**Background**

Schools teach line following with small robots that pupils build, program and take apart again. We need a kit for a wheeled line-following robot with mecanum wheels, so that the class can also see what slanted rollers do. We are a toy moulder. Moulded parts get no machining afterwards, and closed units are put together by hand at benches.

**Goals**

- Follow a 20 mm black line on a white board, and notice on which side the line has been lost.
- Reach 0.5 m/s on the level and climb a 15° ramp.
- Turn on the spot.
- Drive for at least one hour on a charge. A pupil must be able to take out the battery without tools.
- The control unit accepts up to six plug-in motors and sensors.

**Constraints**

- Volume: 50,000 kits a year.
- Works cost: about 90 dollars a kit, electronics included.
- Ready to drive, the robot fits a shelf space 200 mm long, 210 mm wide and 130 mm high.
- Mass: 650 g at most.
- Building parts must mate with the schools' existing construction sets: holes on an 8 mm grid, and round pins and cross-shaped axles 4.8 mm across. Beams are one grid step thick.
- Pupils join and part the building parts and wheels by hand.
- Use is indoors, on dry, clean floors and boards, in normal room light.

## Design

## What the track asks of the wheels

At the 650 g limit the robot weighs 6.4 N. On a 15° ramp it needs 6.4 × sin 15° = 1.65 N of push. With two driven wheels of 40.8 mm radius, that is 0.034 N m each. I estimate that 60 % of the weight rests on the driven pair, so a driven wheel carries about 2 N and a front wheel 1.3 N, which I round up to 1.5 N.

## Which wheels drive

| Layout | Result |
|---|---|
| Four driven mecanum wheels | Four motors and three sensors make seven leads for six ports. Two extra motors also hurt the cost. |
| Two driven mecanum wheels, two plain castors | The slanted rollers turn part of the push sideways, which works against tracking. |
| Two driven tyres behind, two idle mecanum wheels in front | Two motors. The tyres steer by their speed difference and the rollers let the nose swing. Chosen. |

Because the mecanum wheels only coast, both can be of one hand. One plate mould then serves all four plates.

## Axle heights that the grid allows

The front axles sit in the side frames, 96 mm ahead of the drive axle. The frame offers holes 16 mm above or 16 mm below it. A level chassis would need 6.3 mm below, the difference of the wheel radii (40.8 − 34.5).

The upper hole tips the nose down 13° and drives the nose sensor into the floor. The lower hole tips it up 5.8°, which I accept. The nose sensor's face then stands about 16 mm above the floor and the side sensors' about 14 mm.

## A motor that lies along the robot

A brushed 130-size motor is cheap but fast: 9,500 rpm and 8 mN m stalled. Three ratios compare like this:

- **18 to 1:** running torque falls to about 0.027 N m, below the ramp's 0.034.
- **162 to 1:** 59 rpm gives 0.25 m/s, half the speed asked for.
- **54 to 1:** 176 rpm free gives 0.75 m/s, with 0.08 N m running and 0.25 N m peak. Chosen.

The can is 28.1 mm long over its end bosses. Lying across the robot with a pinion on its shaft, it would need a housing 40 mm thick, the next grid step that holds both. The battery comes out between the motors, so the housings could only grow outward, to a width of 222 mm, over the limit. Lying lengthwise, it fits a housing 24 mm thick. A 12/24 bevel pair turns the drive, and three 12/36 spur stages of module 0.5 follow on two steel spindles 12 mm apart.

At peak torque the last mesh carries 250 N mm / 9 mm = 28 N. With a form factor of 0.3, its pinion sees 28 / (2.8 × 0.5 × 0.3) = 67 MPa. That is about the yield strength of acetal, so the last two gears are glass-filled nylon, which breaks at about 100 MPa when moist. The earlier spur gears see at most 9.3 / (1.6 × 0.5 × 0.3) = 39 MPa and stay acetal.

## Wheel load on a plain journal

The wheel's middle is 36 mm from the motor's middle. The output disc runs directly in the housing wall, and its 2 mm spindle has a second support 17.7 mm further in. A 2 N wheel load therefore puts 2 × 42.5 / 17.7 = 4.8 N on the journal. The last gear's tooth force acts 14 mm from that support and can add 28 × 14 / 17.7 = 22 N at a stall. That makes 27 / (9 × 1.4) = 2.1 MPa, but only while the disc hardly turns. A dry classroom needs no seal, and the budget favours no ball bearing.

The wheel load bends the spindle most where it leaves the disc: 2.8 N × 12.6 mm / 0.785 mm³ = 45 MPa. At a stall the last tooth can add 5.9 N × 12.6 mm / 0.785 mm³ = 95 MPa. The sum, 140 MPa, stays below the yield strength of 304 stainless steel, about 205 MPa.

The hollow tyre is stretched over the rim's humps and can be peeled off.

## Ten rollers that make one round wheel

Each mecanum wheel has ten rollers at 45°, on a circle of 29.5 mm radius. A roller covers about 30° of its 36° share. The wheel bridges the rest on two roller ends and drops by less than 0.1 mm. Two identical plates close over the roller pins, dowels clock them, and one screw clamps them on a hexagonal coupling.

## One hour from a pack that leaves finger room

Each motor's resettable fuse holds 0.5 A, and the electronics take up to about 0.7 A. Two 2.1 Ah cells in series therefore last about 2.1 / (2 × 0.5 + 0.7) = 1.2 h.

Cells 65 mm long would lengthen the battery to about 70 mm and use up the finger scoops at its ends. The 18500 size keeps its body at 54.4 mm. Two side latches release it, and a rib on one end lets it in one way only.

## Seeing the line, and keeping the nose still

One sensor cannot tell which way the line went, so there are three. One looks down in the middle of the nose, and two stand 32 mm to either side. Their 12.8 mm windows begin 25.6 mm from the middle, so both see white while the robot straddles the line.

Two long pins, 16 mm apart, hold each nose rail in the cross frame. Another long pin ties each side sensor's link to a side frame, 36 mm below the deck's pins in the hub. This keeps nose and deck from swinging.

## Pieces and how they are made

At 50,000 kits a year, moulds pay for themselves. To hold the cost, one frame mould makes four frames a kit, and one short-beam mould makes both cheeks and both links. No moulded part is machined: the holes are moulded in, and the screws form their own threads.

| Pieces | Material | Process | What it asks of the shape |
|---|---|---|---|
| Frames, beams, hub, housings, rims, wheel plates | ABS | Injection moulding | Draft; slides for side holes |
| Pins, axles, connectors, roller cores, output disc, early gears | Acetal | Injection moulding | Hollow, slotted pins |
| Last two gears, gear frame | PA6-GF30 | Injection moulding | Draft; the third gear's bore is narrowest half way |
| Gear plate | PA6 | Injection moulding | Plain two-part mould |
| Tyres, roller barrels, light baffles | TPE | Injection moulding; barrels over their cores | Tyre must stretch off its core |
| Lenses, light ring, radio button | PC | Injection moulding | Parted at the flange |
| Output spindle | Stainless steel 304 | Cold heading, then knurling | One upset flange |
| Circuit boards | FR4 | Reflow soldering | Flat outlines |

Motors, cells, magnets, plain steel pins, screws, switches, sockets and plugs are bought.

## Five ribbons

Each motor and sensor has a six-core ribbon about 250 mm long. A strain relief welded into the device's wall takes any pull. The motor ribbons run back under the hub and climb over its rear. The sensor ribbons drop through the deck frame.

## Order of assembly and service

The bench workers close the sensors, motors, hub, battery and mecanum wheels. Pupils then:

1. Pin the nose together and onto the cross frame.
2. Join the deck to the cross frame with the two L beams, and pin the hub onto it.
3. Push the motors onto the hub with bent connectors.
4. Put a mecanum wheel on each side frame while its axle can still be reached from inside, pin the frames on, then fit the driven wheels and plug in the ribbons.

A friction pin has 4.96 mm ridges in a 4.9 mm hole, and its snap lips are ramped both ways, so that a hand can pull it out. The front wheels slide off their cross axles, and the driven ones come off together with theirs.

## Check against the brief

| Target | Verdict |
|---|---|
| 200 × 210 × 130 mm | Met: 174 × 190 × about 111 mm over the ribbon loops, if spare ribbon is tucked in |
| 650 g | Not yet shown: 590 g is an estimate, only 9 % under the limit. The pieces' masses must be summed before release |
| 0.5 m/s on the level | Met: 0.75 m/s free; 0.5 m/s still leaves over 0.08 N m a wheel |
| 15° ramp | Torque met, 0.08 against 0.034 N m. Grip to be tested: it needs friction of about 0.45 |
| Follow a 20 mm line, find the lost side | Layout provides for it; reading in room light to be tested |
| Turn on the spot | Layout allows it; roller drag to be tested |
| One hour a charge | Met by calculation: 1.2 h |
| Battery out without tools | Latches provide for it, once the motor ribbons under the battery are pushed aside; finger force to be tested |
| Six devices | Met: six ports, five used |
| Existing sets, joined by hand | Grid, pins and axles match; hand forces to be tested |
| 90 dollars | Not costed; served by shared moulds, only two motors and plain bearings. Pieces, bought parts and bench work must be priced before the moulds are ordered |

Trade-offs that I accept:

- The chassis stands nose up.
- A long stall trips a motor's fuse.
- The processor limits the total current to 3 A, so two stalled motors cannot both have full torque.

Still open is the journal, which wears directly in ABS. Its life at the running load, (4.8 + 7) / (9 × 1.4) = 0.9 MPa, has to be tested; if it is too short, the motor head needs a bearing bush.

design.py (build123d, millimetres) builds the pieces and their assembly, and ends with product, the parts list, where each made piece names the folder of its shop programs. Its other words: bodies: what moves as one, the first standing still; joins: how the copies of a body hold; joints: a tree, each at 0 in the pose drawn; couples: gears, screws, belts and cables; rolls: how it runs on the floor; cables: drawn only; order: each copy with the way it comes from, and how far; show: about six seconds of the product at work; along: threaded on before the wire is fixed; yearly: how many are made in a year; spec: the ratings, loads, sizes and flows of such a product; drives: what moves each axis. Part 1 of 3:

FILE: design.py
"""A line follower built from a moulded construction kit, with two driven balloon wheels and two mecanum castors."""

import math

from build123d import *


M = 8  # one module, the hole pitch
PLAY = 0.1  # each face stands this far inside the grid
HALF = M / 2 - PLAY
BEAM_W = 7.4
HOLE_D, CBORE_D, CBORE = 4.9, 6.2, 0.8
HOLE_END = M - PLAY - CBORE  # from a grid face to the ledge that a pin's lips catch
PIN_D, PIN_BORE = 4.8, 3.1
COLLAR_D = 5.9
LIP_D, LIP_W, LIP_ROOM = 5.2, 3.2, 5.7
LIP_LEAD, LIP_BACK = 30, 45  # of its ramps, going in and coming out
SLOT_W, SLOT_L = 1.3, 6.8
RIDGE_D, RIDGE_R, RIDGE_Z = 4.96, 0.6, (2.2, 6.2)  # friction ridges, which bend the pin's arms in its hole
AXLE_D, AXLE_ARM = 4.8, 1.8
GRIP, SOCKET_GRIP = 0.03, 0.05  # of a cross hole on its axle: at its waist, or at the floor of a blind one
SLIP = 0.15  # play of a peg or spindle in a moulded or drilled hole
SNUG = 0.05  # play of a key or a fixed spindle
LEAD_IN = 0.4
TUBE_D = 7  # round a hole that lies in a scallop
SCALLOP_W, SCALLOP_DEPTH = 4.4, 2.2
DRAFT = 0.6
SCREW_D, SCREW_HEAD, SCREW_HEAD_H = 2.2, 4.2, 1.8  # thread-forming screws
PILOT_D, SCREW_HOLE, BOSS_D = 1.8, 2.4, 4.6
SHORT_SCREW, LONG_SCREW = 6.5, 9.5
STEEL_PIN = 2
PIN_SEAT = STEEL_PIN - 0.02  # pressed over a knurl or a flat

# Open frame 5 x 7
FRAME_L, FRAME_W = 7 * M, 5 * M
FRAME_X, FRAME_Y = FRAME_L / 2 - M / 2, FRAME_W / 2 - M / 2  # centre lines of its bars

# Chassis: x to the rear and z up from the drive axle, y to the right of its middle
HUB_AT = (-3 * M, 0, 2.5 * M)
MOTOR_Y, SIDE_Y = 5 * M, 7 * M
CROSS_X = -9 * M  # cross frame, L beams and the middle of the side frames
CASTOR_X, CASTOR_Z = CROSS_X - FRAME_X, -FRAME_Y
DECK_AT = (CROSS_X - M, 0, 2 * M)
NOSE_X, SIDE_SENSOR_X = -14 * M, -11 * M
RAIL_L, RAIL_LEG = 6 * M, 2 * M  # the leg stands inside the cross frame
WHEEL_Y, CASTOR_Y = 9.5 * M, 76
WHEEL_TURN = 35  # of the spokes
CASTOR_TURNS = (78, -83)  # of the first roller, left and right

# Balloon tyre 81.6 x 38 on a rim 43.2 x 26
TYRE_R, TYRE_HALF = 40.8, 19
TREADS, TREAD_GAP, TREAD_BAND, TREAD_TURN = 20, 8.5, 2.5, 9
RIM_R, RIM_HALF = 21.6, 13
BEAD_R, BEAD_IN, BEAD_OUT, BEAD_STRETCH = 20.2, 8.6, 11.6, 0.5
WELL_R, BARREL_R = 19, 17.3
SPOKES, SPOKE_W, SPOKE_FRONT, SPOKE_BACK = 6, 8.6, 6, -4

# Mecanum wheel; both are of one hand
CASTOR_R, ROLLERS, ROLLER_ORBIT, ROLLER_SLANT = 34.5, 10, 29.5, 45
ROLLER_L, ROLLER_END_R = 22, 4.05
CORE_D, CORE_CAP_D, CORE_CAP = 4.6, 7, 1.8
ROLLER_PIN_L = 30
LUG_IN, LUG_OUT = ROLLER_L / 2 + CORE_CAP + 0.2, 16.6  # along the roller, from its middle
RAMP_IN, RAMP_OUT = 5.3, 7.3  # from the roller's axis to the wall beside it
PLATE_FOOT, DISH_BACK, DISH, PAD_BACK, PAD = 3, 7.5, 9.5, 11.8, 13.5  # heights over the wheel's middle
DISH_R, CROWN_R, PAD_R = 22, 25, 30.6
KNURLS, KNURL_RINGS, KNURL_R, KNURL_STEP = 30, 4, 15, 1.7
CAP_R, CAP_TOP, CAP_FLOOR, CAP_SEAT, CAP_STEPS = 12.5, 12, 11, 9.2, 3
COUPLING_HEX, COUPLING_TOP = 8, 7.4
DOWEL_R, DOWEL_D, DOWEL_L, DOWEL_POST, SOCKET_POST = 15, 2.6, 5, 4, 5  # they clock the two plates
COUPLING_FOOT = SIDE_Y + M / 2 + PLAY - CASTOR_Y

# Large angular motor: x and z as the chassis, y outward from its middle
MOTOR_TAIL, MOTOR_SEAM, MOTOR_HEAD = -7.5 * M, -2.5 * M, 1.5 * M
MOTOR_HALF_Y, MOTOR_HALF_Z = 1.5 * M, 2.5 * M
ROOM_Y, ROOM_Z, CHANNEL_Y, CHANNEL_Z = 10.7, 12.5, 5.2, 18.8  # inside, at the seam
GROOVE_W, GROOVE_Y, GROOVE_Z, LEDGE = 3.7, 6.6, 14.2, 13.2  # for the pins' lips
NOTCH_X, NOTCH_Y, FLUTE_Y = MOTOR_TAIL + M, 4.9, 7.2
PANEL_X, PANEL_DEPTH = (NOTCH_X + 2, MOTOR_SEAM - 2), 0.3
CORNER_L, CORNER_PAD = M, 8.5  # hollow corners beside the seam, and their screw pads
CASE_SCREW_X, CASE_SCREW_Z, CASE_SCREW_SEAT = 4.2, 16, 9.9  # from the seam
DISC_D, JOURNAL_D, STEM_HEX = 3 * M - 0.4, 9, 4.6
# Gearing: 24/12 x (36/12)^3 = 54 to 1
MODULE, PINION_T, WHEEL_T, BEVEL_T = 0.5, 12, 36, 24
SHIFT, BACKLASH, PRESSURE_ANGLE, BEVEL_TOE = 0.3, 0.1, 20, 0.7
LAY_X = -MODULE * (PINION_T + WHEEL_T) / 2
FLOOR_Y, GEAR_PLATE_Y, PLATE_PADS_X = (-7.2, -5.9), (9, 10.2), (-15, 7)
STAGE_Y = ((-1, 1.3), (4.2, 5.8), (6.1, 8.9))  # the three spur wheels; the first clears the bevel wheel's teeth by 0.9
THIRD_FOOT, GEAR_HUB_D, PINION_R = 2, 4.2, 3.3  # the third gear clears the bevel pinion by 0.9
MAGNET_D, MAGNET_Y = 6, (-5.7, -3.2)
SPINDLE_L, SPINDLE_Y = 18, -7.8
SPINDLE_TOP = SPINDLE_Y + SPINDLE_L
FLANGE_D, FLANGE_TOP, KNURL_Y = 3.4, MAGNET_Y[1] + 0.8, (6.4, 9.4)  # of the output spindle
THRUST_Y = (-8.1, -7.2)  # the floor under its foot
BULKHEAD_X, MOTOR_SCREW_Z = (-23.5, -22), 6.2
CAN_D, CAN_FLATS, CAN_L, CAN_BOSS_D, SHAFT_FLAT = 20, 15, 25, 6, 0.6  # a motor of the 130 size
GEAR_POSTS = [(z, x) for z, x in ((10.1, 7.3), (CASE_SCREW_Z, MOTOR_SEAM + CASE_SCREW_X)) for z in (-z, z)]
ENCODER_X, ENCODER_W, ENCODER_Y, THIN_BOARD = (-49, 8), 17, -10, 0.8
ENCODER_PEGS, PEG_D, LEAD_AT = ((0, -5.2), (0, 5.2), (-20, 6)), 2.4, (-41, 7.4)

# Hub: z up from its underside, the buttons toward -x
HUB_L, HUB_W, HUB_H, HUB_SEAM, HUB_WALL, HUB_FLOOR = 11 * M, 7 * M, 4 * M, 3 * M, 1.5, 1.2
HUB_CORNERS = [(x * 5 * M, y * 3 * M) for x in (-1, 1) for y in (-1, 1)]
HUB_SCREWS = [(x * 38.8, y * 13) for x in (-1, 1) for y in (-1, 1)]
HUB_SCREW_SEAT = 20.6
BAY_L, BAY_W, BAY_H, BAY_WALL = 55.2, 42, 21.1, 1.1  # at its mouth; the draft leaves the battery 0.2 a side at the roof
KEY_Y, KEY_W, KEY_H = 12, 2.4, 1.5  # a rib on one end lets the battery in one way only
SCOOP_X, SCOOP_W, SCOOP_H = 36.5, 14, 8  # finger room at the battery's ends
LATCH_W, LATCH_H = 16, 7.6
LEDGE_Y, LEDGE_Z, CATCH = 25.2, 17.2, 1  # and the hook's overlap
ARM_W, ARM_T, TAB_T, HOOK_H = 12, 1.2, 1.3, 2.4
LIP_WINDOW = (38, 41.5, 1)  # in the sides, over the corner holes
BOARD_L, BOARD_W, BOARD_Z, BOARD_T, BOARD_CORNER = 82, 49.4, 23.8, 1, 6.5
USB_EDGE, USB_W, RIB_GAP, END_RIB_Y = 42.2, 10, 0.3, (5.8, 7.8)
BOARD_TOP, SKIN = BOARD_Z + BOARD_T, HUB_H - PLAY - HUB_WALL
PORTS_X = (-2 * M, 0, 2 * M)
SOCKET_W, SOCKET_H, SOCKET_L, PLUG_OUT = 13, 5.4, 10, 5
PORT_Z = BOARD_TOP + SOCKET_H / 2
BUTTON_X, BUTTON_D, RING_D, ROCKER_W, ROCKER_END = -4 * M, 15, 19, 8, 21
RADIO_AT, RADIO_D = (34, -19), 6
SWITCHES = [(BUTTON_X, 0), (BUTTON_X, -16), (BUTTON_X, 16), RADIO_AT]
SWITCH_TOP, KEY_TRAVEL, KEY_PLAY = BOARD_TOP + 1.5, 0.25, 0.3
MATRIX_X, PIXELS, PIXEL_PITCH, PIXEL_SKIN, GRID_LEG = 4, 5, 6, 1.1, 16.4
SPEAKER_X, SPEAKER_D, SPEAKER_H, SPEAKER_PAD = 34.5, 10, 3.5, 4
CONTACT_WINDOW, CONTACT_PITCH = (9, 4), 2.5
# Battery, two cells of the 18500 size
CASE_L, CASE_W, CASE_H, CASE_WALL, CASE_SKIN = 54.4, 40.2, 19.9, 1.1, 1  # its sides stand clear of pins in the hub's side holes
GUIDE_Y, GUIDE_LEAD = 20.6, 1.5  # a guide rib on each side, 0.2 from the bay's wall, and its lead-in
CELL_D, CELL_L, CELL_Y, CELL_ROOM = 18.5, 49.5, 9.5, 0.15  # the largest sleeved cell, and the room all round it
CELL_Z = CASE_H - CELL_ROOM - CELL_D / 2
SADDLE_PITCH, SADDLE_T, SADDLE_TOP, CRADLE_H = 18, 1.2, 6, 3.5
GUARD_L, GUARD_W, GUARD_PEGS, TAB_PAD_Y = 51, 10, ((-20, 1.5), (20, 0)), 3

# Colour sensor: z up from the middle of its back below the back
SENSOR_W, SENSOR_FACE, SENSOR_WALL = 3 * M - 2 * PLAY, PLAY - 2.5 * M, 1.3
SENSOR_BOARD_W, SENSOR_BOARD_Z, SENSOR_SCREWS = 19, -11.2, ((-7, -7), (7, 7))
LENS_D, SENSOR_RIBBON_X = 13, 2
BAFFLE_D, BAFFLE_BORE, BAFFLE_SQUEEZE = 5, 3.2, 0.3

# Ribbon of six cores
CORES, CORE_PITCH = 6, 1.2
RIBBON_SLOT = (CORES * CORE_PITCH + 0.6, CORE_PITCH + 0.4)
# At its device it ends in a small keyed plug, behind a strain relief
RELIEF, RELIEF_FLANGE, RELIEF_L, RELIEF_OUT = (10.2, 3.8), (12, 5.4), 1.3, 1
LEAD_BODY, LEAD_BODY_L, LEAD_NOSE, LEAD_NOSE_L = (8, 1.7), 2.6, (7.6, 0.9), 3.5
LEAD_SOCKET_W, LEAD_SOCKET_L, LEAD_SOCKET_H, LEAD_AXIS = 9.6, 4.5, 1.55, 0.85

BOTH = (-1, 1)
CUT = Mode.SUBTRACT
# Planes by the way they face; their sketches are drawn in (y, z) and (z, x)
ALONG_X, ALONG_Y = Plane.YZ, Plane.ZX


def lean(depth):
    """What the draft takes over that depth."""
    return depth * math.tan(math.radians(DRAFT))


def oblong(w, h, r=0, at=(0, 0)):
    with BuildSketch() as sketch:
        with Locations(at):
            RectangleRounded(w, h, r) if r else Rectangle(w, h)
    return sketch.sketch


def rounds(d, *spots):
    with BuildSketch() as sketch:
        with Locations(*(spots or [(0, 0)])):
            Circle(d / 2)
    return sketch.sketch


def figure(*corners):
    """A polygon through the corners, whichever way round they run."""
    area = sum(a[0] * b[1] - a[1] * b[0] for a, b in zip(corners, corners[1:] + corners[:1]))
    with BuildSketch() as sketch:
        Polygon(*corners[:: 1 if area > 0 else -1], align=None)
    return sketch.sketch


def hexagon(flats):
    with BuildSketch() as sketch:
        RegularPolygon(flats / 2, 6, major_radius=False)
    return sketch.sketch


def cross(across=AXLE_D, arm=AXLE_ARM):
    with BuildSketch() as sketch:
        Rectangle(2 * across, arm)
        Rectangle(arm, 2 * across)
        Circle(across / 2, mode=Mode.INTERSECT)
    return sketch.sketch


def cross_hole(depth, grip=GRIP):
    """The mouth of a cross hole whose draft grips the axle at that depth."""
    return cross(HOLE_D + 2 * lean(depth), AXLE_ARM - grip + 2 * lean(depth))


def span(x0, x1, y0, y1, r=0):
    return oblong(abs(x1 - x0), abs(y1 - y0), r, ((x0 + x1) / 2, (y0 + y1) / 2))


def around(count, radius, turn=0):
    return [tuple(Vector(radius, 0).rotate(Axis.Z, turn + 360 * k / count))[:2] for k in range(count)]


def prism(sketch, start, end, plane=Plane.XY, draft=0, mode=Mode.ADD):
    """Extrudes the sketch between two heights over the plane; with draft it narrows toward the end."""
    up = Vector(0, 0, abs(end - start))
    solids = [Solid.extrude(face, up) for face in sketch.faces()]
    if draft:
        solids = [solid.draft([wall for wall in solid.faces() if abs(wall.normal_at().Z) < 0.5], Plane.XY, draft) for solid in solids]
    solids = [plane.offset(start).location * (solid if end > start else solid.mirror(Plane.XY)) for solid in solids]
    if mode != Mode.PRIVATE:
        add(solids, mode=mode)
    return solids


def drafted(sketch, start, end, plane=Plane.XY, mode=Mode.ADD):
    return prism(sketch, start, end, plane, DRAFT, mode)


def slab(sketch, half=HALF, mode=Mode.ADD):
    """A body that is parted at mid height, and drafted both ways."""
    for side in BOTH:
        drafted(sketch, 0, side * half, mode=mode)


def pierce(sketch, start, end):
    """An opening that is drafted from both ends, narrowest half way."""
    for mouth in (start, end):
        drafted(sketch, mouth, (start + end) / 2, mode=CUT)


def turned(*corners, at=Location(), mode=Mode.ADD):
    """Revolves corners (radius, height) about Z."""
    solid = at * Solid.revolve(Plane.XZ.location * figure(*corners).face(), 360, Axis.Z)
    if mode != Mode.PRIVATE:
        add(solid, mode=mode)
    return solid


def facing(point, way, across=None):
    return Plane(point, x_dir=across, z_dir=way).location


def pin_hole(at, depth=M, through=False, mode=CUT):
    """A pin hole that runs in from a grid face, against the Z of at, and has its size half a module in; through: counterbored and drafted from both ends."""
    r, big, floor = HOLE_D / 2, CBORE_D / 2, -PLAY - CBORE
    rim, mouth = big + lean(-floor), r + lean(M / 2 + floor)
    far = [(r, -M / 2), (mouth, -depth - floor), (big, -depth - floor), (rim, -depth)] if through else [(r - lean(depth - M / 2), -depth)]
    return turned((0, 0), (rim, 0), (big, floor), (mouth, floor), *far, (0, -depth), at=at, mode=mode)


def scallops(places, mode=CUT):
    """Cores a bar out on both sides of a hole that crosses it. Each place lies on a grid face, X along the bar, Y along the hole."""
    with BuildPart() as pocket:
        drafted(oblong(M + 2, SCALLOP_W) - rounds(2 * HALF, (-M, 0), (M, 0)), 0, -PLAY - SCALLOP_DEPTH)
        prism(rounds(TUBE_D, (-M / 2, 0)), -M, M, ALONG_Y, mode=CUT)
    solids = [at * pocket.part for at in places]
    if mode != Mode.PRIVATE:
        add(solids, mode=mode)
    return solids


def pin_bore(at, modules=1, mode=CUT):
    return drafted(rounds(PIN_BORE), modules * M, 0.5, Plane(at), mode)


def pin_slot(at, modules=1, mode=CUT):
    return drafted(oblong(COLLAR_D, SLOT_W), modules * M, modules * M - SLOT_L, Plane(at), mode)


def ridges(across, base):
    """Four friction ridges on one module of a shank, ramped at both ends."""
    start, end = (base + z for z in RIDGE_Z)
    for x, y in around(4, across / 2 - RIDGE_R, 45):
        turned((0, start), (RIDGE_R - 0.15, start), (RIDGE_R, start + 0.6), (RIDGE_R, end - 0.6), (RIDGE_R - 0.15, end), (0, end), at=Pos(x, y))


def pin_end(at, modules=1, root=0):
    """Half a collar and a hollow shank with two snap lips, ramped both ways, from a grid face along Z; the slot runs along X, in the last module."""
    last, r = (modules - 1) * M, PIN_D / 2
    tip, rise = last + M - 0.15, LIP_D / 2 - (r - 0.1)
    crest = tip - rise / math.tan(math.radians(LIP_LEAD))
    with BuildPart() as end:
        turned((r - 0.1, crest - rise / math.tan(math.radians(LIP_BACK))), (LIP_D / 2, crest), (r - 0.1, tip))
        prism(oblong(LIP_W, M), 0, tip, mode=Mode.INTERSECT)
        turned((0, -root), (COLLAR_D / 2, -root), (COLLAR_D / 2, CBORE), (r, CBORE), (r, tip - 0.4), (r - 0.1, tip - 0.1), (r - 0.1, tip), (0, tip))
        ridges(RIDGE_D, last)
        if last:  # where the shank is a closed tube, they just fill the hole
            ridges(HOLE_D, 0)
        pin_bore(Location(), modules)
        pin_slot(Location(), modules)
    add(at * end.part)


def waist_pockets(spots, turn=0):
    """The waisted pockets between two holes of a beam, in both faces."""
    waist = oblong(4, SCALLOP_W) - rounds(BEAM_W, (-M / 2, 0), (M / 2, 0))
    for spot in spots:
        for side in BOTH:
            drafted(Pos(spot) * Rot(0, 0, turn) * waist, side * HALF, side * (HALF - SCALLOP_DEPTH), mode=CUT)


def holes_through(spots):
    add([pin_hole(Pos(x, y, M / 2), through=True, mode=Mode.PRIVATE) for x, y in spots], mode=CUT)


# ---------------------------------------------------------------- structural pieces
def frame_side_holes():
    """The mouths of the frame's holes that lie in its plane."""
    long_bars = [facing((2 * M * k, side * FRAME_W / 2, 0), (0, side, 0), (1, 0, 0)) for side in BOTH for k in (-1, 0, 1)]
    short_bars = [facing((side * FRAME_L / 2, M * k, 0), (side, 0, 0), (0, 1, 0)) for side in BOTH for k in (-1, 0, 1)]
    return long_bars + short_bars


def make_frame():
    with BuildPart() as frame:
        slab(oblong(FRAME_L - 2 * PLAY, FRAME_W - 2 * PLAY, HALF))
        window = oblong(FRAME_L - 2 * (M - PLAY), FRAME_W - 2 * (M - PLAY))
        # Channels in the window's walls give the pins' lips room
        window += [oblong(CBORE_D, FRAME_W - 2 * HOLE_END, at=(2 * M * k, 0)) for k in (-1, 0, 1)]
        window += [oblong(FRAME_L - 2 * HOLE_END, CBORE_D, at=(0, M * k)) for k in (-1, 0, 1)]
        pierce(window, -HALF, HALF)
        holes_through([(FRAME_X - 2 * M * k, side * FRAME_Y) for side in BOTH for k in range(4)])
        add([pin_hole(mouth, mode=Mode.PRIVATE) for mouth in frame_side_holes()], mode=CUT)
        scallops([facing((2 * M * k, side * FRAME_Y, face * M / 2), (0, 0, face), (1, 0, 0)) for k in (-1, 0, 1) for side in BOTH for face in BOTH])
    return frame.part


def beam(holes):
    first = -(holes - 1) * M / 2
    with BuildPart() as part:
        with BuildSketch(mode=Mode.PRIVATE) as outline:
            SlotCenterToCenter((holes - 1) * M, BEAM_W)
        slab(outline.sketch)
        holes_through([(first + k * M, 0) for k in range(holes)])
        waist_pockets([(first + (k + 0.5) * M, 0) for k in range(holes - 1)])
    return part.part


def make_beam_7():
    return beam(7)


def make_beam_3():
    return beam(3)


def ell(along_x, along_y, width):
    with BuildSketch() as sketch:
        with Locations((along_x / 2, 0)):
            SlotCenterToCenter(along_x, width)
        with Locations((0, along_y / 2)):
            SlotCenterToCenter(along_y, width, rotation=90)
    return sketch.sketch


def make_l_beam():
    """2 x 4, with a slotted cross hole at the end of the long leg."""
    end = 3 * M
    with BuildPart() as part:
        slab(ell(end, M, BEAM_W))
        holes_through([(0, M), (0, 0), (M, 0), (2 * M, 0)])
        slot = oblong(1.2, SCALLOP_W, at=(end - 3.4, 0)) + oblong(2, 1.4, at=(end - 2.6, 0))
        pierce(Pos(end, 0) * cross_hole(HALF) + slot, -HALF, HALF)
        for side in BOTH:
            drafted(rounds(COLLAR_D, (end, 0)), side * HALF, side * (HALF - LEAD_IN), mode=CUT)
        waist_pockets([((k + 0.5) * M, 0) for k in range(2)])
        waist_pockets([(0, M / 2)], 90)
    return part.part


RAIL_CROSS_HOLE = [facing((RAIL_L / 2, side * M / 2, 0), (0, side, 0), (1, 0, 0)) for side in BOTH]


def make_nose_rail():
    """3 x 7. The middle hole of its long leg stands upright; the short leg takes two pins of the cross frame."""
    steps = range(0, RAIL_L + M, M)
    with BuildPart() as rail:
        slab(ell(RAIL_L, RAIL_LEG, BEAM_W))
        holes_through([(x, 0) for x in steps if x != RAIL_L / 2] + [(0, M), (0, RAIL_LEG)])
        pin_hole(RAIL_CROSS_HOLE[1], through=True)
        scallops([facing((RAIL_L / 2, 0, face * M / 2), (0, 0, face), (1, 0, 0)) for face in BOTH])
        waist_pockets([(x - M / 2, 0) for x in steps[1:] if abs(x - M / 2 - RAIL_L / 2) > M])
        waist_pockets([(0, M / 2), (0, RAIL_LEG - M / 2)], 90)
    return rail.part


def connector_faces(steps):
    """Places on the two outer faces of the bent connector, so many modules from its corner."""
    return [at for k in steps for at in (facing((k * M, -M / 2, 0), (0, -1, 0), (1, 0, 0)), facing((-M / 2, k * M, 0), (-1, 0, 0), (0, 1, 0)))]


def make_bent_connector():
    """3 x 3, with two pins on each leg."""
    with BuildPart() as part:
        outline = ell(2 * M, 2 * M, 2 * HALF)
        outline -= [oblong(CBORE_D, 2 * CBORE, at=(M, HALF)), oblong(2 * CBORE, CBORE_D, at=(HALF, M))]
        slab(outline)
        for at in connector_faces((0, 2)):
            pin_end(at, root=0.5)
        holes_through([(0, 0), (2 * M, 0), (0, 2 * M)])
        for mouth in connector_faces((1,)):
            pin_hole(mouth)
    return part.part


def make_pin():
    with BuildPart() as pin:
        pin_end(Location())
        pin_end(Rot(180, 0, 0))
    return pin.part


def make_long_pin():
    with BuildPart() as pin:
        pin_end(Location(), 2)
        pin_end(Rot(180, 0, 0))
    return pin.part


def cross_shank(start, end):
    """A length of cross axle with a lead-in at its end."""
    with BuildPart() as shank:
        prism(cross(), start, end)
        turned((AXLE_D / 2 - 0.5, end), (AXLE_D, end), (AXLE_D, end - AXLE_D / 2 - 0.5), mode=CUT)
    add(shank.part)


def make_axle_pin():
    with BuildPart() as pin:
        pin_end(Rot(180, 0, 0))
        cross_shank(0, M - 2 * PLAY)
    return pin.part


def stop_axle(modules):
    with BuildPart() as axle:
        prism(rounds(COLLAR_D), PLAY, PLAY + CBORE)
        cross_shank(PLAY + CBORE, modules * M - 2 * PLAY)
    return axle.part


def make_axle_4():
    return stop_axle(4)


def make_axle_3():
    return stop_axle(3)


def make_bush():
    flange, waist = BEAM_W / 2, 3.45
    with BuildPart() as bush:
        turned((0, -HALF), (flange, -HALF), (flange, 1.4 - HALF), (waist, 1.8 - HALF), (waist, HALF - 1.8), (flange, HALF - 1.4), (flange, HALF), (0, HALF))
        pierce(cross_hole(HALF), -HALF, HALF)
    return bush.part


# ---------------------------------------------------------------- wheels; Z is the axle, pointing outward
def make_rim():
    hump = BEAD_R + 1
    outside = [(WELL_R, 0), (WELL_R, BEAD_IN - 1.4), (hump, BEAD_IN - 1.2), (hump, BEAD_IN), (BEAD_R, BEAD_IN), (BEAD_R, BEAD_OUT), (RIM_R, BEAD_OUT),
               (RIM_R, RIM_HALF - 0.5), (RIM_R - 0.5, RIM_HALF)]
    inside = [(19.8, RIM_HALF), (19.3, RIM_HALF - 0.5), (BARREL_R + 0.2, SPOKE_FRONT), (BARREL_R, 0)]
    holes, turns = around(SPOKES, M), [Rot(0, 0, 360 * k / SPOKES) for k in range(SPOKES)]
    flower = rounds(9.8, *holes)
    with BuildPart() as rim:
        for side in BOTH:
            turned(*((r, side * z) for r, z in outside + inside))
        star = flower + [turn * span(0, BARREL_R + 0.6, -SPOKE_W / 2, SPOKE_W / 2) for turn in turns]
        drafted(star, 0, SPOKE_FRONT)
        drafted(star, 0, SPOKE_BACK)
        # Each spoke has a sunk panel in front and is cored out from behind
        panel = (span(M, RIM_R, 1.2 - SPOKE_W / 2, SPOKE_W / 2 - 1.2) & rounds(2 * BARREL_R - 0.6)) - flower
        panels = Sketch() + [turn * panel for turn in turns]
        drafted(panels, SPOKE_FRONT, SPOKE_FRONT - 1, mode=CUT)
        drafted(panels, SPOKE_BACK, SPOKE_FRONT - 2.4, mode=CUT)
        drafted(rounds(7.8, *holes) + rounds(2 * M), SPOKE_FRONT, HALF, mode=CUT)
        slab(rounds(BEAM_W), M - PLAY)
        add([pin_hole(Pos(x, y, M / 2), through=True, mode=Mode.PRIVATE) for x, y in holes], mode=CUT)
        pierce(cross_hole(M), PLAY - M, M - PLAY)
        drafted(rounds(CBORE_D), M, HOLE_END, mode=CUT)
    return rim.part


def tyre_inside():
    """Half the hollow of the tyre, from the crown to the bead."""
    with BuildLine(Plane.XZ) as line:
        ThreePointArc((37.4, 0), (37.1, 4.7), (36.2, 9.2))
        ThreePointArc((36.2, 9.2), (34.6, 12.9), (31.9, 16.1))
        ThreePointArc((31.9, 16.1), (29.9, 16.9), (27.9, 16.4))
        Polyline((27.9, 16.4), (22.9, 11.4), (22.4, BEAD_IN + PLAY), (BEAD_R - BEAD_STRETCH, BEAD_IN + PLAY))
    return line.line


def make_tyre():
    pitch = 360 / TREADS
    with BuildPart() as tyre:
        with BuildSketch(Plane.XZ):
            with BuildLine():
                ThreePointArc((TYRE_R, 0), (40.5, 5), (39.6, 10))
                Polyline((39.6, 10), (38.3, 10.2), (37.4, 12.2), (38.3, 13))  # the groove round the shoulder
                ThreePointArc((38.3, 13), (36, 16), (33, 18.2))
                ThreePointArc((33, 18.2), (30, TYRE_HALF), (27, 18.3))
                Polyline((27, 18.3), (RIM_R + PLAY, RIM_HALF), (RIM_R + PLAY, BEAD_OUT), (BEAD_R - BEAD_STRETCH, BEAD_OUT), (BEAD_R - BEAD_STRETCH, BEAD_IN + PLAY))
                add(Rot(-90, 0, 0) * tyre_inside())
                Line((37.4, 0), (TYRE_R, 0))
            make_face()
            mirror(about=Plane.XZ)
        revolve(axis=Axis.Z)
        with BuildSketch(Plane.XZ, mode=Mode.PRIVATE) as section:
            with BuildLine():
                ThreePointArc((38.9, TREAD_BAND), (38.5, 6.2), (37.7, 9.8))
                ThreePointArc((37.7, 9.8), (35.8, 14.3), (33, 18.6))
                Polyline((33, 18.6), (TYRE_R + 1, TYRE_HALF), (TYRE_R + 1, TREAD_BAND - 0.3), (38.9, TREAD_BAND))
            make_face()
        pocket = Solid.revolve(section.sketch.face(), TREAD_GAP, Axis.Z).rotate(Axis.Z, -TREAD_GAP / 2)
        # The pockets of the two sides are staggered
        add([Rot(0, 0, pitch * (k + far / 2)) * Rot(180 * far, 0, 0) * pocket for k in range(TREADS) for far in (0, 1)], mode=CUT)
    return tyre.part


def beside_roller(along, aside):
    """A point of the plate's section, from sizes along the roller and square to it."""
    return tuple(Vector(along, aside).rotate(Axis.Z, ROLLER_SLANT))[:2]


ROLLER_TURNS = [Rot(0, 0, 360 * k / ROLLERS) for k in range(ROLLERS)]


def plate_outline():
    """The plate seen along the axle: a pad, a round lug and a valley for each roller."""
    pad, lug, valley = [(30, 3), (29.8, 6.2)], [(31.4, 7.8), (31.9, 10.8), (30, 13.8)], (27.8, 15.4)
    with BuildSketch() as sketch:
        with BuildLine():
            for k in range(ROLLERS):
                at = lambda point, ahead=0: Vector(point).rotate(Axis.Z, 360 * (k + ahead) / ROLLERS)
                Polyline(at(pad[0]), at(pad[1]), at(lug[0]))
                ThreePointArc(*map(at, lug))
                Polyline(at(lug[-1]), at(valley), at(pad[0], 1))
        make_face()
    return sketch.sketch


def make_wheel_plate():
    """Two of these, back to back, carry the rollers."""
    far = CASTOR_R + 2
    with BuildPart() as front:  # all that lies over the slanted faces of one valley
        prism(figure(beside_roller(LUG_OUT, 12), beside_roller(LUG_OUT, -12), beside_roller(36, -12), beside_roller(36, 12)), KNURL_R, far + 6, ALONG_X)
        prism(figure(beside_roller(-12, RAMP_OUT), beside_roller(20, RAMP_OUT), beside_roller(20, 28), beside_roller(-12, 28)), KNURL_R, far + 6,
              ALONG_X.rotated((0, 0, 360 / ROLLERS)), mode=Mode.INTERSECT)
    with BuildPart() as back:  # the room of one roller
        prism(figure(beside_roller(-4, RAMP_IN), beside_roller(LUG_IN, RAMP_IN), beside_roller(LUG_IN, -11), beside_roller(8, -11)), KNURL_R, far, ALONG_X)
        prism(figure((0, 0), (0, DISH_BACK), (DISH_R, DISH_BACK), (CROWN_R + 0.2, PAD_BACK), (far + 2, PAD_BACK), (far + 2, 0)), -far, far, Plane.XZ,
              mode=Mode.INTERSECT)
        # The pin's end drops into a pocket of the lug, whose mouth is flared
        end, r = ROLLER_PIN_L / 2 + 0.3, (STEEL_PIN + SLIP) / 2
        low = beside_roller(end, -r)
        pocket = figure(beside_roller(LUG_IN - 1, r), beside_roller(end, r), low, (low[0] + 2 * LEAD_IN, PLATE_FOOT + 2))
        flare = [(r + 3 * LEAD_IN, LUG_IN - 4 * LEAD_IN), (r, LUG_IN + 2 * LEAD_IN), (r, end + 1)]
        with BuildPart():
            prism(pocket, ROLLER_ORBIT - 3, ROLLER_ORBIT + 3, ALONG_X)
            prism(figure(*((ROLLER_ORBIT + side * half, along) for side in BOTH for half, along in flare[::side])), -M, M,
                  Plane.XY.rotated((ROLLER_SLANT, 0, 0)), mode=Mode.INTERSECT)
    with BuildPart() as plate:
        for end in (PLATE_FOOT, PAD):
            drafted(plate_outline(), DISH, end)
        turned((0, DISH), (DISH_R, DISH), (CROWN_R, PAD), (CROWN_R, PAD + 1), (0, PAD + 1), mode=CUT)
        turned((PAD_R, PAD), (PAD_R, PAD + 1), (far, PAD + 1), (far, PAD - 0.7 * (far - PAD_R)), mode=CUT)
        drafted(rounds(2 * KNURL_R + 6), 0, DISH_BACK, mode=CUT)
        add([turn * front.part for turn in ROLLER_TURNS], mode=CUT)
        add([turn * back.part for turn in ROLLER_TURNS], mode=CUT)
        panel = figure((23.6, 3.2), (28.6, 4.6), (28, 8.2), (22.4, 8.5))
        drafted(Sketch() + [turn * panel for turn in ROLLER_TURNS], PAD, PAD - 0.4, mode=CUT)
        # Diamond knurl round the cap
        studs = []
        for ring in range(KNURL_RINGS):
            r = KNURL_R + ring * KNURL_STEP
            long, wide = KNURL_STEP - 0.1, 0.9 * math.pi * r / KNURLS
            base = [(r - long, 0, DISH), (r, -wide, DISH), (r + long, 0, DISH), (r, wide, DISH)]
            facets = [base[::-1]] + [[base[k - 1], base[k], (r, 0, DISH + 0.8)] for k in range(4)]
            stud = Solid(Shell([Face(Wire.make_polygon(corners)) for corners in facets]))
            studs += [Rot(0, 0, 360 * (k + ring / 2) / KNURLS) * stud for k in range(KNURLS)]
        add(studs)
        drafted(rounds(COUPLING_HEX + 4), DISH_BACK, 0)
        pierce(hexagon(COUPLING_HEX + PLAY), 0, DISH)
        mouth = COUPLING_HEX / 2 + 2 * LEAD_IN
        for face, way in ((0, 1), (DISH, -1)):
            turned((0, face), (mouth, face), (0, face + way * mouth), mode=CUT)
        # Two dowels enter the other plate's sockets, and clock it before the pins meet their pockets
        dowels, sockets, r = around(2, DOWEL_R, 45), around(2, DOWEL_R, -45), DOWEL_D / 2
        drafted(rounds(DOWEL_POST, *dowels) + rounds(SOCKET_POST, *sockets), DISH_BACK, 0)
        for at in dowels:
            turned((0, 0), (r, 0), (r - lean(DOWEL_L - 1), 1 - DOWEL_L), (r - LEAD_IN, -DOWEL_L), (0, -DOWEL_L), at=Pos(at))
        for at in sockets:
            bore = r + SLIP / 2
            turned((0, 0), (bore + LEAD_IN, 0), (bore, LEAD_IN), (bore - lean(DOWEL_L + 1), DOWEL_L + 1), (0, DOWEL_L + 1), at=Pos(at), mode=CUT)
    return plate.part


def make_wheel_cap():
    spigot, well = COUPLING_HEX / 2 - PLAY, 2.9
    # Three rings step down from its rim to its floor
    rise, tread = (CAP_TOP - CAP_FLOOR) / CAP_STEPS, 0.7
    steps = [(CAP_R - 1.1 - k * tread - edge * 0.2, CAP_TOP - (k + edge) * rise) for k in range(CAP_STEPS) for edge in (0, 1)]
    with BuildPart() as cap:
        turned((SCREW_HOLE / 2, COUPLING_TOP + 0.3), (spigot - PLAY, COUPLING_TOP + 0.3), (spigot, DISH), (CAP_R, DISH), (CAP_R - 0.5, CAP_TOP),
               *steps, (well + PLAY, CAP_FLOOR), (well, CAP_SEAT), (SCREW_HOLE / 2 + PLAY, CAP_SEAT))
        for x, y in around(6, 6):
            turned((0, CAP_FLOOR - 0.5), (0.3, CAP_FLOOR - 0.5), (0.9, CAP_FLOOR), (0, CAP_FLOOR), at=Pos(x, y), mode=CUT)
    return cap.part


def make_coupling():
    """Takes the cross axle at one end and the wheel's screw at the other."""
    socket = SIDE_Y + 2.5 * M + PLAY - CASTOR_Y
    with BuildPart() as coupling:
        drafted(rounds(2 * M), -DISH, -DISH - 1.6)
        drafted(rounds(2 * HALF), -DISH - 1.6, COUPLING_FOOT)
        drafted(hexagon(COUPLING_HEX), -DISH, COUPLING_TOP)
        nose = COUPLING_HEX / 2 - LEAD_IN
        turned((nose, COUPLING_TOP), (nose + 2, COUPLING_TOP), (nose + 2, COUPLING_TOP - 2), mode=CUT)
        drafted(cross_hole(socket - COUPLING_FOOT, SOCKET_GRIP), COUPLING_FOOT, socket, mode=CUT)
        drafted(rounds(PILOT_D), COUPLING_TOP, socket + 1.2, mode=CUT)
    return coupling.part


def make_roller_core():
    bore, end = STEEL_PIN / 2 + PLAY, ROLLER_L / 2 + CORE_CAP
    with BuildPart() as core:
        turned((CORE_D / 2, -ROLLER_L / 2), (CORE_CAP_D / 2, -ROLLER_L / 2), (CORE_CAP_D / 2 - 0.1, 0.7 - end), (CORE_CAP_D / 2 - 0.7, -end),
               (bore + lean(end), -end), (bore, 0),
               (bore + lean(end), end), (CORE_CAP_D / 2 - 0.7, end), (CORE_CAP_D / 2 - 0.1, end - 0.7), (CORE_CAP_D / 2, ROLLER_L / 2), (CORE_D / 2, ROLLER_L / 2))
    return core.part


def make_roller_barrel():
    """Curved so that the wheel's outline is round."""
    end = ROLLER_L / 2
    with BuildPart() as barrel:
        with BuildSketch(Plane.XZ):
            with BuildLine():
                ThreePointArc((ROLLER_END_R, -end), (CASTOR_R - ROLLER_ORBIT, 0), (ROLLER_END_R, end))
                Polyline((ROLLER_END_R, end), (CORE_D / 2, end), (CORE_D / 2, -end), (ROLLER_END_R, -end))
            make_face()
        revolve(axis=Axis.Z)
    return barrel.part


# ---------------------------------------------------------------- motor
def motor_faces(top, side):
    """Places on the corner bars: at the x of top on both narrow faces, at the x of side on the outer and inner face."""
    narrow = [facing((x, y * M, z * MOTOR_HALF_Z), (0, 0, z), (1, 0, 0)) for x in top for y in BOTH for z in BOTH]
    return narrow + [facing((x, y * MOTOR_HALF_Y, z * 2 * M), (0, y, 0), (1, 0, 0)) for x in side for y in BOTH for z in BOTH]


# For each half of the housing: its end, its pin holes and its scallops
HEAD_HALF = (MOTOR_HEAD - PLAY, motor_faces((-M, M), (0,)), motor_faces((0,), ()))
TAIL_HALF = (MOTOR_TAIL + PLAY, motor_faces((-7 * M, -5 * M), (-6 * M, -4 * M)), motor_faces((-6 * M,), (-5 * M,)))


def case_screws(way):
    return [facing((MOTOR_SEAM + way * CASE_SCREW_X, -CASE_SCREW_SEAT, z * CASE_SCREW_Z), (0, -1, 0)) for z in BOTH]


def screw_well(at, depth, through, mode=CUT):
    """A counterbore that deep over the seat of a screw, and its hole through the wall under it."""
    well, r = SCREW_HEAD / 2 + 0.3, SCREW_HOLE / 2
    return turned((0, depth), (well + lean(depth), depth), (well, 0), (r + lean(through), 0), (r, -through), (0, -through), at=at, mode=mode)


def housing_half(end, holes, pockets, room_end, first, second):
    """A cup along X with a bar of pin holes in each corner. first, second: the x of the nearest holes in its broad and its narrow faces."""
    way = math.copysign(1, end - MOTOR_SEAM)
    height, half_y = 2 * (MOTOR_HALF_Z - PLAY), MOTOR_HALF_Y - PLAY
    with BuildSketch(mode=Mode.PRIVATE) as side:
        add(span(-height / 2, height / 2, MOTOR_SEAM, end))
        fillet(side.vertices().group_by(Axis.Y)[-1 if way > 0 else 0], HALF)
    prism(side.sketch, -half_y, half_y, ALONG_Y)
    drafted(oblong(2 * ROOM_Y, 2 * ROOM_Z), MOTOR_SEAM, room_end, ALONG_X, CUT)
    # Channels give the pins' lips room; they open into the holes that they pass, but spare the screws' pads
    drafted(oblong(2 * CHANNEL_Y, 2 * CHANNEL_Z), MOTOR_SEAM, second + way * (M + 2.9), ALONG_X, CUT)
    drafted(oblong(2 * GROOVE_Y, 2 * CHANNEL_Z - 0.8), MOTOR_SEAM, second + way * 1.6, ALONG_X, CUT)
    for height, stop in ((GROOVE_Z, first + way * 1.5), (LEDGE, first + way * (M + LIP_ROOM / 2))):
        grooves = Sketch() + [oblong(GROOVE_W + (height - LEDGE) / 10, 2 * height, at=(y * M, 0)) for y in BOTH]
        screw_pads = [span(-MOTOR_HALF_Y, 0.2 - CORNER_PAD, z * (LEDGE + PLAY), z * MOTOR_HALF_Z) for z in BOTH]
        drafted(grooves - screw_pads, MOTOR_SEAM, stop, ALONG_X, CUT)
    drafted(span(-CORNER_PAD, ROOM_Y - PLAY, PLAY - CHANNEL_Z, CHANNEL_Z - PLAY), MOTOR_SEAM, MOTOR_SEAM + way * CORNER_L, ALONG_X, CUT)
    add([pin_hole(at, mode=Mode.PRIVATE) for at in holes], mode=CUT)
    scallops(pockets)
    for at in case_screws(way):
        screw_well(at, MOTOR_HALF_Y - CASE_SCREW_SEAT, 2)


def make_motor_head():
    with BuildPart() as head:
        housing_half(*HEAD_HALF, MOTOR_HEAD - 1.15, 0, -M)
        drafted(oblong(2 * CHANNEL_Y - 1.6, 2 * CHANNEL_Z - 0.4), MOTOR_SEAM, MOTOR_HEAD - 3.5, ALONG_X, CUT)
        drafted(rounds(JOURNAL_D + 0.2), MOTOR_HALF_Y, ROOM_Y - 1, ALONG_Y, CUT)
    return head.part


def tail_reliefs(mode=CUT):
    """Notches free the two rear pairs of pin holes. On the outer side a flute joins the two holes, and a panel is sunk between the bars."""
    reach = MOTOR_HALF_Z - HOLE_END + PLAY
    notch = span(-reach, reach, MOTOR_TAIL - 1, NOTCH_X)
    inner = drafted(notch, -MOTOR_HALF_Y, -NOTCH_Y, ALONG_Y, mode)
    outer = drafted(notch, MOTOR_HALF_Y, FLUTE_Y, ALONG_Y, mode)
    with BuildPart() as flute:
        prism(rounds(LIP_ROOM, (MOTOR_TAIL + M / 2, M)), -MOTOR_HALF_Z, MOTOR_HALF_Z)
        drafted(notch, MOTOR_HALF_Y, NOTCH_Y, ALONG_Y, Mode.INTERSECT)
    panel = drafted(span(M - MOTOR_HALF_Z, MOTOR_HALF_Z - M, *PANEL_X, 0.5), MOTOR_HALF_Y, MOTOR_HALF_Y - PLAY - PANEL_DEPTH, ALONG_Y, mode)
    if mode != Mode.PRIVATE:
        add(flute.part, mode=mode)
    return [inner, [outer, flute.part, panel]]


RIBBON_Y = ENCODER_Y + THIN_BOARD + LEAD_AXIS


def relief_window():
    return oblong(*(size + PLAY for size in RELIEF), 0.5)


def make_motor_tail():
    with BuildPart() as tail:
        housing_half(*TAIL_HALF, NOTCH_X + 1.3, -4 * M, -5 * M)
        drafted(oblong(2 * NOTCH_Y - 2.2, 2 * CHANNEL_Z - 2.6), NOTCH_X + 1.3, MOTOR_TAIL + 1.5, ALONG_X, CUT)
        tail_reliefs()
        prism(Pos(RIBBON_Y, 0) * Rot(0, 0, 90) * relief_window(), NOTCH_X + 1.5, NOTCH_X - 0.2, ALONG_X, mode=CUT)
    return tail.part


def make_gear_frame():
    """Carries the DC motor, both spindles and the encoder board."""
    low, top = FLOOR_Y
    bosses = [(z * CASE_SCREW_Z, MOTOR_SEAM + x * CASE_SCREW_X) for x in BOTH for z in BOTH]
    board_face = ENCODER_Y + THIN_BOARD
    with BuildPart() as frame:
        floor = span(-11.9, 11.9, BULKHEAD_X[0], 10, 1) + span(-18.5, 18.5, MOTOR_SEAM - 7, MOTOR_SEAM + 7, 2.7) - span(-10.6, 10.6, MOTOR_SEAM - 8, BULKHEAD_X[0])
        drafted(floor, top, low, ALONG_Y)
        drafted(rounds(BOSS_D, *bosses), low, 0.1 - CORNER_PAD, ALONG_Y)
        drafted(rounds(BOSS_D, *bosses[:2]), top, 0, ALONG_Y)
        drafted(rounds(BOSS_D, *bosses[2:]), top, -1.2, ALONG_Y)
        drafted(rounds(3.3, *GEAR_POSTS), top, GEAR_PLATE_Y[0], ALONG_Y)
        prism(rounds(STEEL_PIN, *GEAR_POSTS), *GEAR_PLATE_Y, ALONG_Y)
        drafted(rounds(PILOT_D, *bosses), -CORNER_PAD, -2.4, ALONG_Y, CUT)
        # The bulkhead is flat toward the motor and drafted toward the gears
        rear, front = BULKHEAD_X
        with BuildPart():
            prism(figure((rear, top), (front + lean(-top), top), (front - lean(7), 7), (rear, 7)), -11, 11)
            drafted(span(-10.5, 10.5, rear - 1, front + 1), top, 7, ALONG_Y, Mode.INTERSECT)
        prism(rounds(CAN_BOSS_D + PLAY) + figure((0, -3.05), (8, -3.2), (8, 3.2), (0, 3.05)), rear, front + 0.2, ALONG_X, mode=CUT)
        drafted(rounds(STEEL_PIN + 0.3, *((0, z * MOTOR_SCREW_Z) for z in BOTH)), rear, front + 0.2, ALONG_X, CUT)
        # Both spindles stand in blind seats. The output spindle's lies on a bridge, whose legs pass through the encoder board
        # and stand on the housing's wall: they take the force when the disc is pressed on
        pegs = [(z, x) for x, z in ENCODER_PEGS]
        drafted(span(pegs[0][0], pegs[1][0], -2.2, 2.2), low, THRUST_Y[0], ALONG_Y)
        drafted(rounds(4.4, (0, LAY_X)), low, SPINDLE_Y - 1, ALONG_Y)
        prism(rounds(STEEL_PIN + SLIP), top, THRUST_Y[1], ALONG_Y, mode=CUT)
        prism(rounds(STEEL_PIN + SNUG, (0, LAY_X)), top, SPINDLE_Y, ALONG_Y, mode=CUT)
        drafted(rounds(3.8, *pegs), low, board_face, ALONG_Y)
        drafted(rounds(PEG_D, *pegs[:2]), board_face, lean(PEG_D / 2 - MOTOR_SEAM) - ROOM_Y, ALONG_Y)
        drafted(rounds(PEG_D, pegs[2]), board_face, ENCODER_Y, ALONG_Y)
    return frame.part


def make_gear_plate():
    """Holds the outer end of the lay spindle."""
    low, top = GEAR_PLATE_Y
    with BuildPart() as plate:
        drafted(span(-11.9, 11.9, MOTOR_SEAM + 4, 10, 1) + span(-18.4, 18.4, MOTOR_SEAM + 1.5, MOTOR_SEAM + 7, 1), low, top, ALONG_Y)
        drafted(rounds(M + SLIP), top, low, ALONG_Y, CUT)
        prism(rounds(STEEL_PIN + SNUG, (0, LAY_X)) + rounds(STEEL_PIN + SLIP, *GEAR_POSTS), low, top, ALONG_Y, mode=CUT)
        for x in PLATE_PADS_X:  # the housing's wall bears on them, and keeps the plate on its posts
            drafted(rounds(2.4, *((z * 6, x) for z in BOTH)), top, ROOM_Y - lean(x + 1.2 - MOTOR_SEAM), ALONG_Y)
    return plate.part


def flank(teeth, shift):
    """Root, and three points up the involute of a tooth that stands on X."""
    pitch, pressure = MODULE * teeth / 2, math.radians(PRESSURE_ANGLE)
    base, root, tip = pitch * math.cos(pressure), pitch + MODULE * (shift - 1.25), pitch + MODULE * (shift + 1)
    thick = MODULE * (math.pi / 2 + 2 * shift * math.tan(pressure)) - BACKLASH / 2
    involute = lambda angle: math.tan(angle) - angle
    half = lambda r: thick / (2 * pitch) + involute(pressure) - involute(math.acos(min(base / r, 1)))
    start = max(base, root + 0.1)
    return [Vector(r * math.cos(half(r)), r * math.sin(half(r))) for r in (root, start, (start + tip) / 2, tip)]


def tooth_edges(points):
    """The outline of one tooth, from root to root."""
    other = [Vector(p.X, -p.Y) for p in points]
    return [Edge.make_line(*other[:2]), Edge.make_three_point_arc(*other[1:]), Edge.make_line(other[3], points[3]),
            Edge.make_three_point_arc(*points[:0:-1]), Edge.make_line(*points[1::-1])]


def spur(teeth):
    points = flank(teeth, SHIFT if teeth == PINION_T else -SHIFT)
    gap = Edge.make_line(points[0], Vector(points[0].X, -points[0].Y).rotate(Axis.Z, 360 / teeth))
    return Face(Wire([edge.rotate(Axis.Z, 360 * k / teeth) for k in range(teeth) for edge in tooth_edges(points) + [gap]]))


def bevel(teeth, mate, outer_r, back):
    """A straight bevel gear under its apex at the origin, turned to outer_r and faced at back."""
    cone, shift = math.atan2(teeth, mate), SHIFT if teeth < mate else -SHIFT
    heel, outward, down = Vector(MODULE * teeth / 2, 0, -MODULE * mate / 2), Vector(math.cos(cone), 0, math.sin(cone)), Vector(math.sin(cone), 0, -math.cos(cone))
    points = [p - Vector(MODULE * teeth / math.cos(cone) / 2, 0) for p in flank(teeth / math.cos(cone), shift)]
    root = heel + outward * points[0].X
    points[0] -= Vector(0.2, 0)
    section = Wire(tooth_edges(points) + [Edge.make_line(points[0], Vector(points[0].X, -points[0].Y))])
    tooth = Solid.make_loft([Plane(heel * f, x_dir=outward, z_dir=-down).location * section.scale(f, about=(0, 0, 0)) for f in (BEVEL_TOE, 1.2)], ruled=True)
    toe, far = root * BEVEL_TOE, root * 1.2
    with BuildPart() as gear:
        turned((0, toe.Z), (toe.X, toe.Z), (far.X, far.Z), (far.X, back - 2), (0, back - 2))
        add([tooth.rotate(Axis.Z, 360 * k / teeth) for k in range(teeth)])
        drafted(rounds(2 * outer_r), back, 0, mode=Mode.INTERSECT)
    add(gear.part)


def running_bore(start, end):
    pierce(rounds(STEEL_PIN + SLIP + 2 * lean((end - start) / 2)), start, end)


# The gears stand along Z at the heights of the motor's y
PINION_BACK, PINION_HUB, BEVEL_BACK = -6.4, -8.6, -4.8


def make_bevel_pinion():
    with BuildPart() as gear:
        bevel(PINION_T, BEVEL_T, PINION_R, PINION_BACK)
        drafted(rounds(BOSS_D), PINION_BACK, PINION_HUB)
        prism(rounds(PIN_SEAT) - span(SHAFT_FLAT, 2, -2, 2), PINION_HUB, -4, mode=CUT)
    return gear.part


def make_bevel_wheel():
    foot, top = FLOOR_Y[1] + PLAY, THIRD_FOOT - PLAY
    with BuildPart() as gear:
        bevel(BEVEL_T, PINION_T, 6.2, BEVEL_BACK)
        drafted(rounds(4.4), BEVEL_BACK, foot)
        prism(spur(PINION_T), -3, STAGE_Y[0][1] + 0.3)
        drafted(rounds(GEAR_HUB_D), STAGE_Y[0][1] + 0.3, top)
        running_bore(foot, top)
    return gear.part

def make_second_gear():
    (low, high), foot, top = STAGE_Y[0], FLANGE_TOP + PLAY, STAGE_Y[2][0] - PLAY
    with BuildPart() as gear:
        prism(spur(WHEEL_T), low, high)
        prism(spur(PINION_T), high, top)
        drafted(rounds(GEAR_HUB_D), low, foot)
        running_bore(foot, top)
    return gear.part


def make_third_gear():
    (low, high), top = STAGE_Y[1], STAGE_Y[2][1]
    with BuildPart() as gear:
        prism(spur(WHEEL_T), low, high)
        prism(spur(PINION_T), high, top)
        drafted(rounds(GEAR_HUB_D), low, THIRD_FOOT)
        running_bore(THIRD_FOOT, top)
    return gear.part


def make_output_gear():
    """It floats on the disc's hexagon."""
    (low, high), top = STAGE_Y[2], GEAR_PLATE_Y[1]
    with BuildPart() as gear:
        prism(spur(WHEEL_T), low, high)
        drafted(rounds(M), high, top)
        drafted(hexagon(STEM_HEX + SNUG), top, low, mode=CUT)
        mouth = STEM_HEX / 2 + 0.6
        turned((0, top), (mouth, top), (0, top - mouth), mode=CUT)
    return gear.part


def make_output_disc():
    """It is pressed on until the spindle meets the floor of its bore, which sets the gears' end float."""
    back, face, shoulder = MOTOR_HALF_Y + PLAY, MOTOR_HALF_Y + M - PLAY, GEAR_PLATE_Y[1] + PLAY
    foot, nose, bore = STAGE_Y[2][0], STEM_HEX / 2 - 0.3, PIN_SEAT / 2
    with BuildPart() as disc:
        drafted(rounds(DISC_D), back, face)
        drafted(rounds(JOURNAL_D), back, shoulder)
        drafted(hexagon(STEM_HEX), shoulder, foot)
        turned((nose, foot), (nose + 1, foot), (nose + 1, foot + 1), mode=CUT)
        add([pin_hole(Pos(x, y, face + PLAY), through=True, mode=Mode.PRIVATE) for x, y in around(4, M)], mode=CUT)
        drafted(rounds(4.2, *around(4, 8.4, 45)), back, face - 1.4, mode=CUT)
        drafted(cross_hole(2 * HALF, SOCKET_GRIP), face, back, mode=CUT)
        turned((0, foot), (bore + 0.3, foot), (bore, foot + 0.3), (bore, SPINDLE_TOP), (0, SPINDLE_TOP), mode=CUT)
    return disc.part


def spindle_profile():
    r, big, foot, top, under = STEEL_PIN / 2, FLANGE_D / 2, THRUST_Y[1] + PLAY, SPINDLE_TOP, MAGNET_Y[1]
    return [(0, foot), (r - 0.2, foot), (r, foot + 0.2), (r, under), (big - 0.2, under), (big, under + 0.2), (big, FLANGE_TOP - 0.2),
            (big - 0.2, FLANGE_TOP), (r, FLANGE_TOP), (r, top - 0.3), (r - 0.2, top), (0, top)]


def make_output_spindle():
    """Its knurled end bites into the disc, and its flange, under the gears, keeps the disc in."""
    with BuildPart() as spindle:
        turned(*spindle_profile())
    return spindle.part


def make_dc_motor():
    """Bought. The shaft points along Z from the front face."""
    with BuildPart() as can:
        prism(rounds(CAN_D) & oblong(CAN_D, CAN_FLATS), -CAN_L, 0)
        prism(rounds(CAN_BOSS_D), 0, 1.5)
        prism(rounds(M), -CAN_L - 1.6, -CAN_L)
        prism(rounds(STEEL_PIN + PLAY), -CAN_L, 2, mode=CUT)
        prism(rounds(13), 2 - CAN_L, -4, mode=CUT)
        prism(rounds(STEEL_PIN, *((x * MOTOR_SCREW_Z, 0) for x in BOTH)), -3, 0, mode=CUT)
    return can.part


def make_rotor():
    """The DC motor's armature and shaft."""
    with BuildPart() as rotor:
        prism(rounds(STEEL_PIN), PLAY - CAN_L, LAY_X - BULKHEAD_X[0] - 4.6)
        prism(span(SHAFT_FLAT, 2, -2, 2), LAY_X - BULKHEAD_X[0] + PINION_HUB, M, mode=CUT)
        prism(rounds(12.4), 7 - CAN_L, -6)
        prism(rounds(4), 2.1 - CAN_L, -4.1)
    return rotor.part


def make_magnet():
    with BuildPart() as ring:
        prism(rounds(MAGNET_D) - rounds(STEEL_PIN + 0.05), *MAGNET_Y)
    return ring.part


def make_encoder_board():
    with BuildPart() as board:
        prism(span(*ENCODER_X, -ENCODER_W / 2, ENCODER_W / 2) - rounds(PEG_D + PLAY, *((x, -z) for x, z in ENCODER_PEGS)), 0, THIN_BOARD)
    return board.part


# ---------------------------------------------------------------- hub
def hub_outline(inset=0):
    return oblong(HUB_L - 2 * (PLAY + inset), HUB_W - 2 * (PLAY + inset), HALF - inset)


def hub_side(places):
    return [facing((end * x, side * HUB_W / 2, z), (0, side, 0), (1, 0, 0)) for x, z in places for end in BOTH for side in BOTH]


HUB_SIDE_HOLES = hub_side([(2 * M, M / 2), (4 * M, M / 2), (4 * M, 2.5 * M)])
HUB_SCALLOPS, HUB_COLUMNS = hub_side([(3 * M, M / 2)]), hub_side([(4 * M, 1.5 * M)])
HUB_BAY_HOLES = [(x * 3 * M, y * 3 * M) for x in BOTH for y in BOTH]
HUB_FOOT_HOLES = [facing((x, y, 0), (0, 0, -1)) for x, y in HUB_CORNERS + HUB_BAY_HOLES]
HUB_SCREW_SEATS = [facing((x, y, HUB_SCREW_SEAT), (0, 0, -1)) for x, y in HUB_SCREWS]


def column_pockets(mode=CUT):
    """They core out the columns between two pin holes."""
    return [drafted(oblong(4.8, M), 0, 1.4 - HOLE_END, Plane(at), mode) for at in HUB_COLUMNS]


def keyed(length, width, r, gap=0):
    """The battery's outline with its rib, or that of the bay with its groove."""
    return oblong(length, width, r) + oblong(2 * KEY_H, KEY_W + 2 * gap, at=(length / 2, KEY_Y))


def bay_outline(wall=0):
    return keyed(BAY_L + 2 * wall, BAY_W + 2 * wall, 1, (BAY_L - CASE_L) / 2 + wall)


def scoop_outline(wall=0):
    return oblong(2 * (SCOOP_X + wall), SCOOP_W + 2 * wall, 3 + wall)


def latch_notches(mode=CUT):
    """For the latches' arms and pads, and the ways up which their hooks ride to the ledges."""
    width, way, under = LATCH_W + 0.5, LEDGE_Y + CATCH + 0.3, LEDGE_Z - 0.9
    arms = drafted(oblong(width - PLAY, HUB_W - 4), 0, PLAY + ARM_T + 0.5, mode=mode)
    notch = span(-M, LATCH_H + 0.3, -width / 2, width / 2, 3.2) - span(-2 * M, -PLAY, -M - 1, M + 1)
    ramp = [(LEDGE_Y - 1, 0), (way + lean(under), 0), (way, under - HOOK_H), (LEDGE_Y - 0.2, under), (LEDGE_Y - 1, under)]
    with BuildPart() as notches:
        for side in BOTH:
            prism(notch, side * (BAY_W / 2 + BAY_WALL + 0.3), side * HUB_W / 2, ALONG_Y)
        drafted(oblong(width, HUB_W + 2), -PLAY, M, mode=Mode.INTERSECT)
    with BuildPart() as ways:
        for side in BOTH:
            prism(figure(*((side * y, z) for y, z in ramp)), -M, M, ALONG_X)
        drafted(oblong(ARM_W + 2, HUB_W), 0, LEDGE_Z, mode=Mode.INTERSECT)
    if mode != Mode.PRIVATE:
        add([notches.part, ways.part], mode=mode)
    return [arms, notches.part, ways.part]


def lip_wells(mode=CUT):
    """Room for a pin's lips over the holes beside the bay; it breaks through the bay's wall."""
    wells = [rounds(LIP_ROOM + 0.2, (x, y)) + oblong(5, 3.6, at=(x, y - math.copysign(1.9, y))) for x, y in HUB_BAY_HOLES]
    return drafted(Sketch() + wells, HUB_SEAM, HOLE_END, mode=mode)


def lip_slots():
    start, end, height = LIP_WINDOW
    return Sketch() + [span(HOLE_END + PLAY, HOLE_END + PLAY + height, x * start, x * end) for x in BOTH]


def lip_windows(mode=CUT):
    return [drafted(lip_slots(), side * HUB_W / 2, side * (3 * M + 1), ALONG_Y, mode) for side in BOTH]
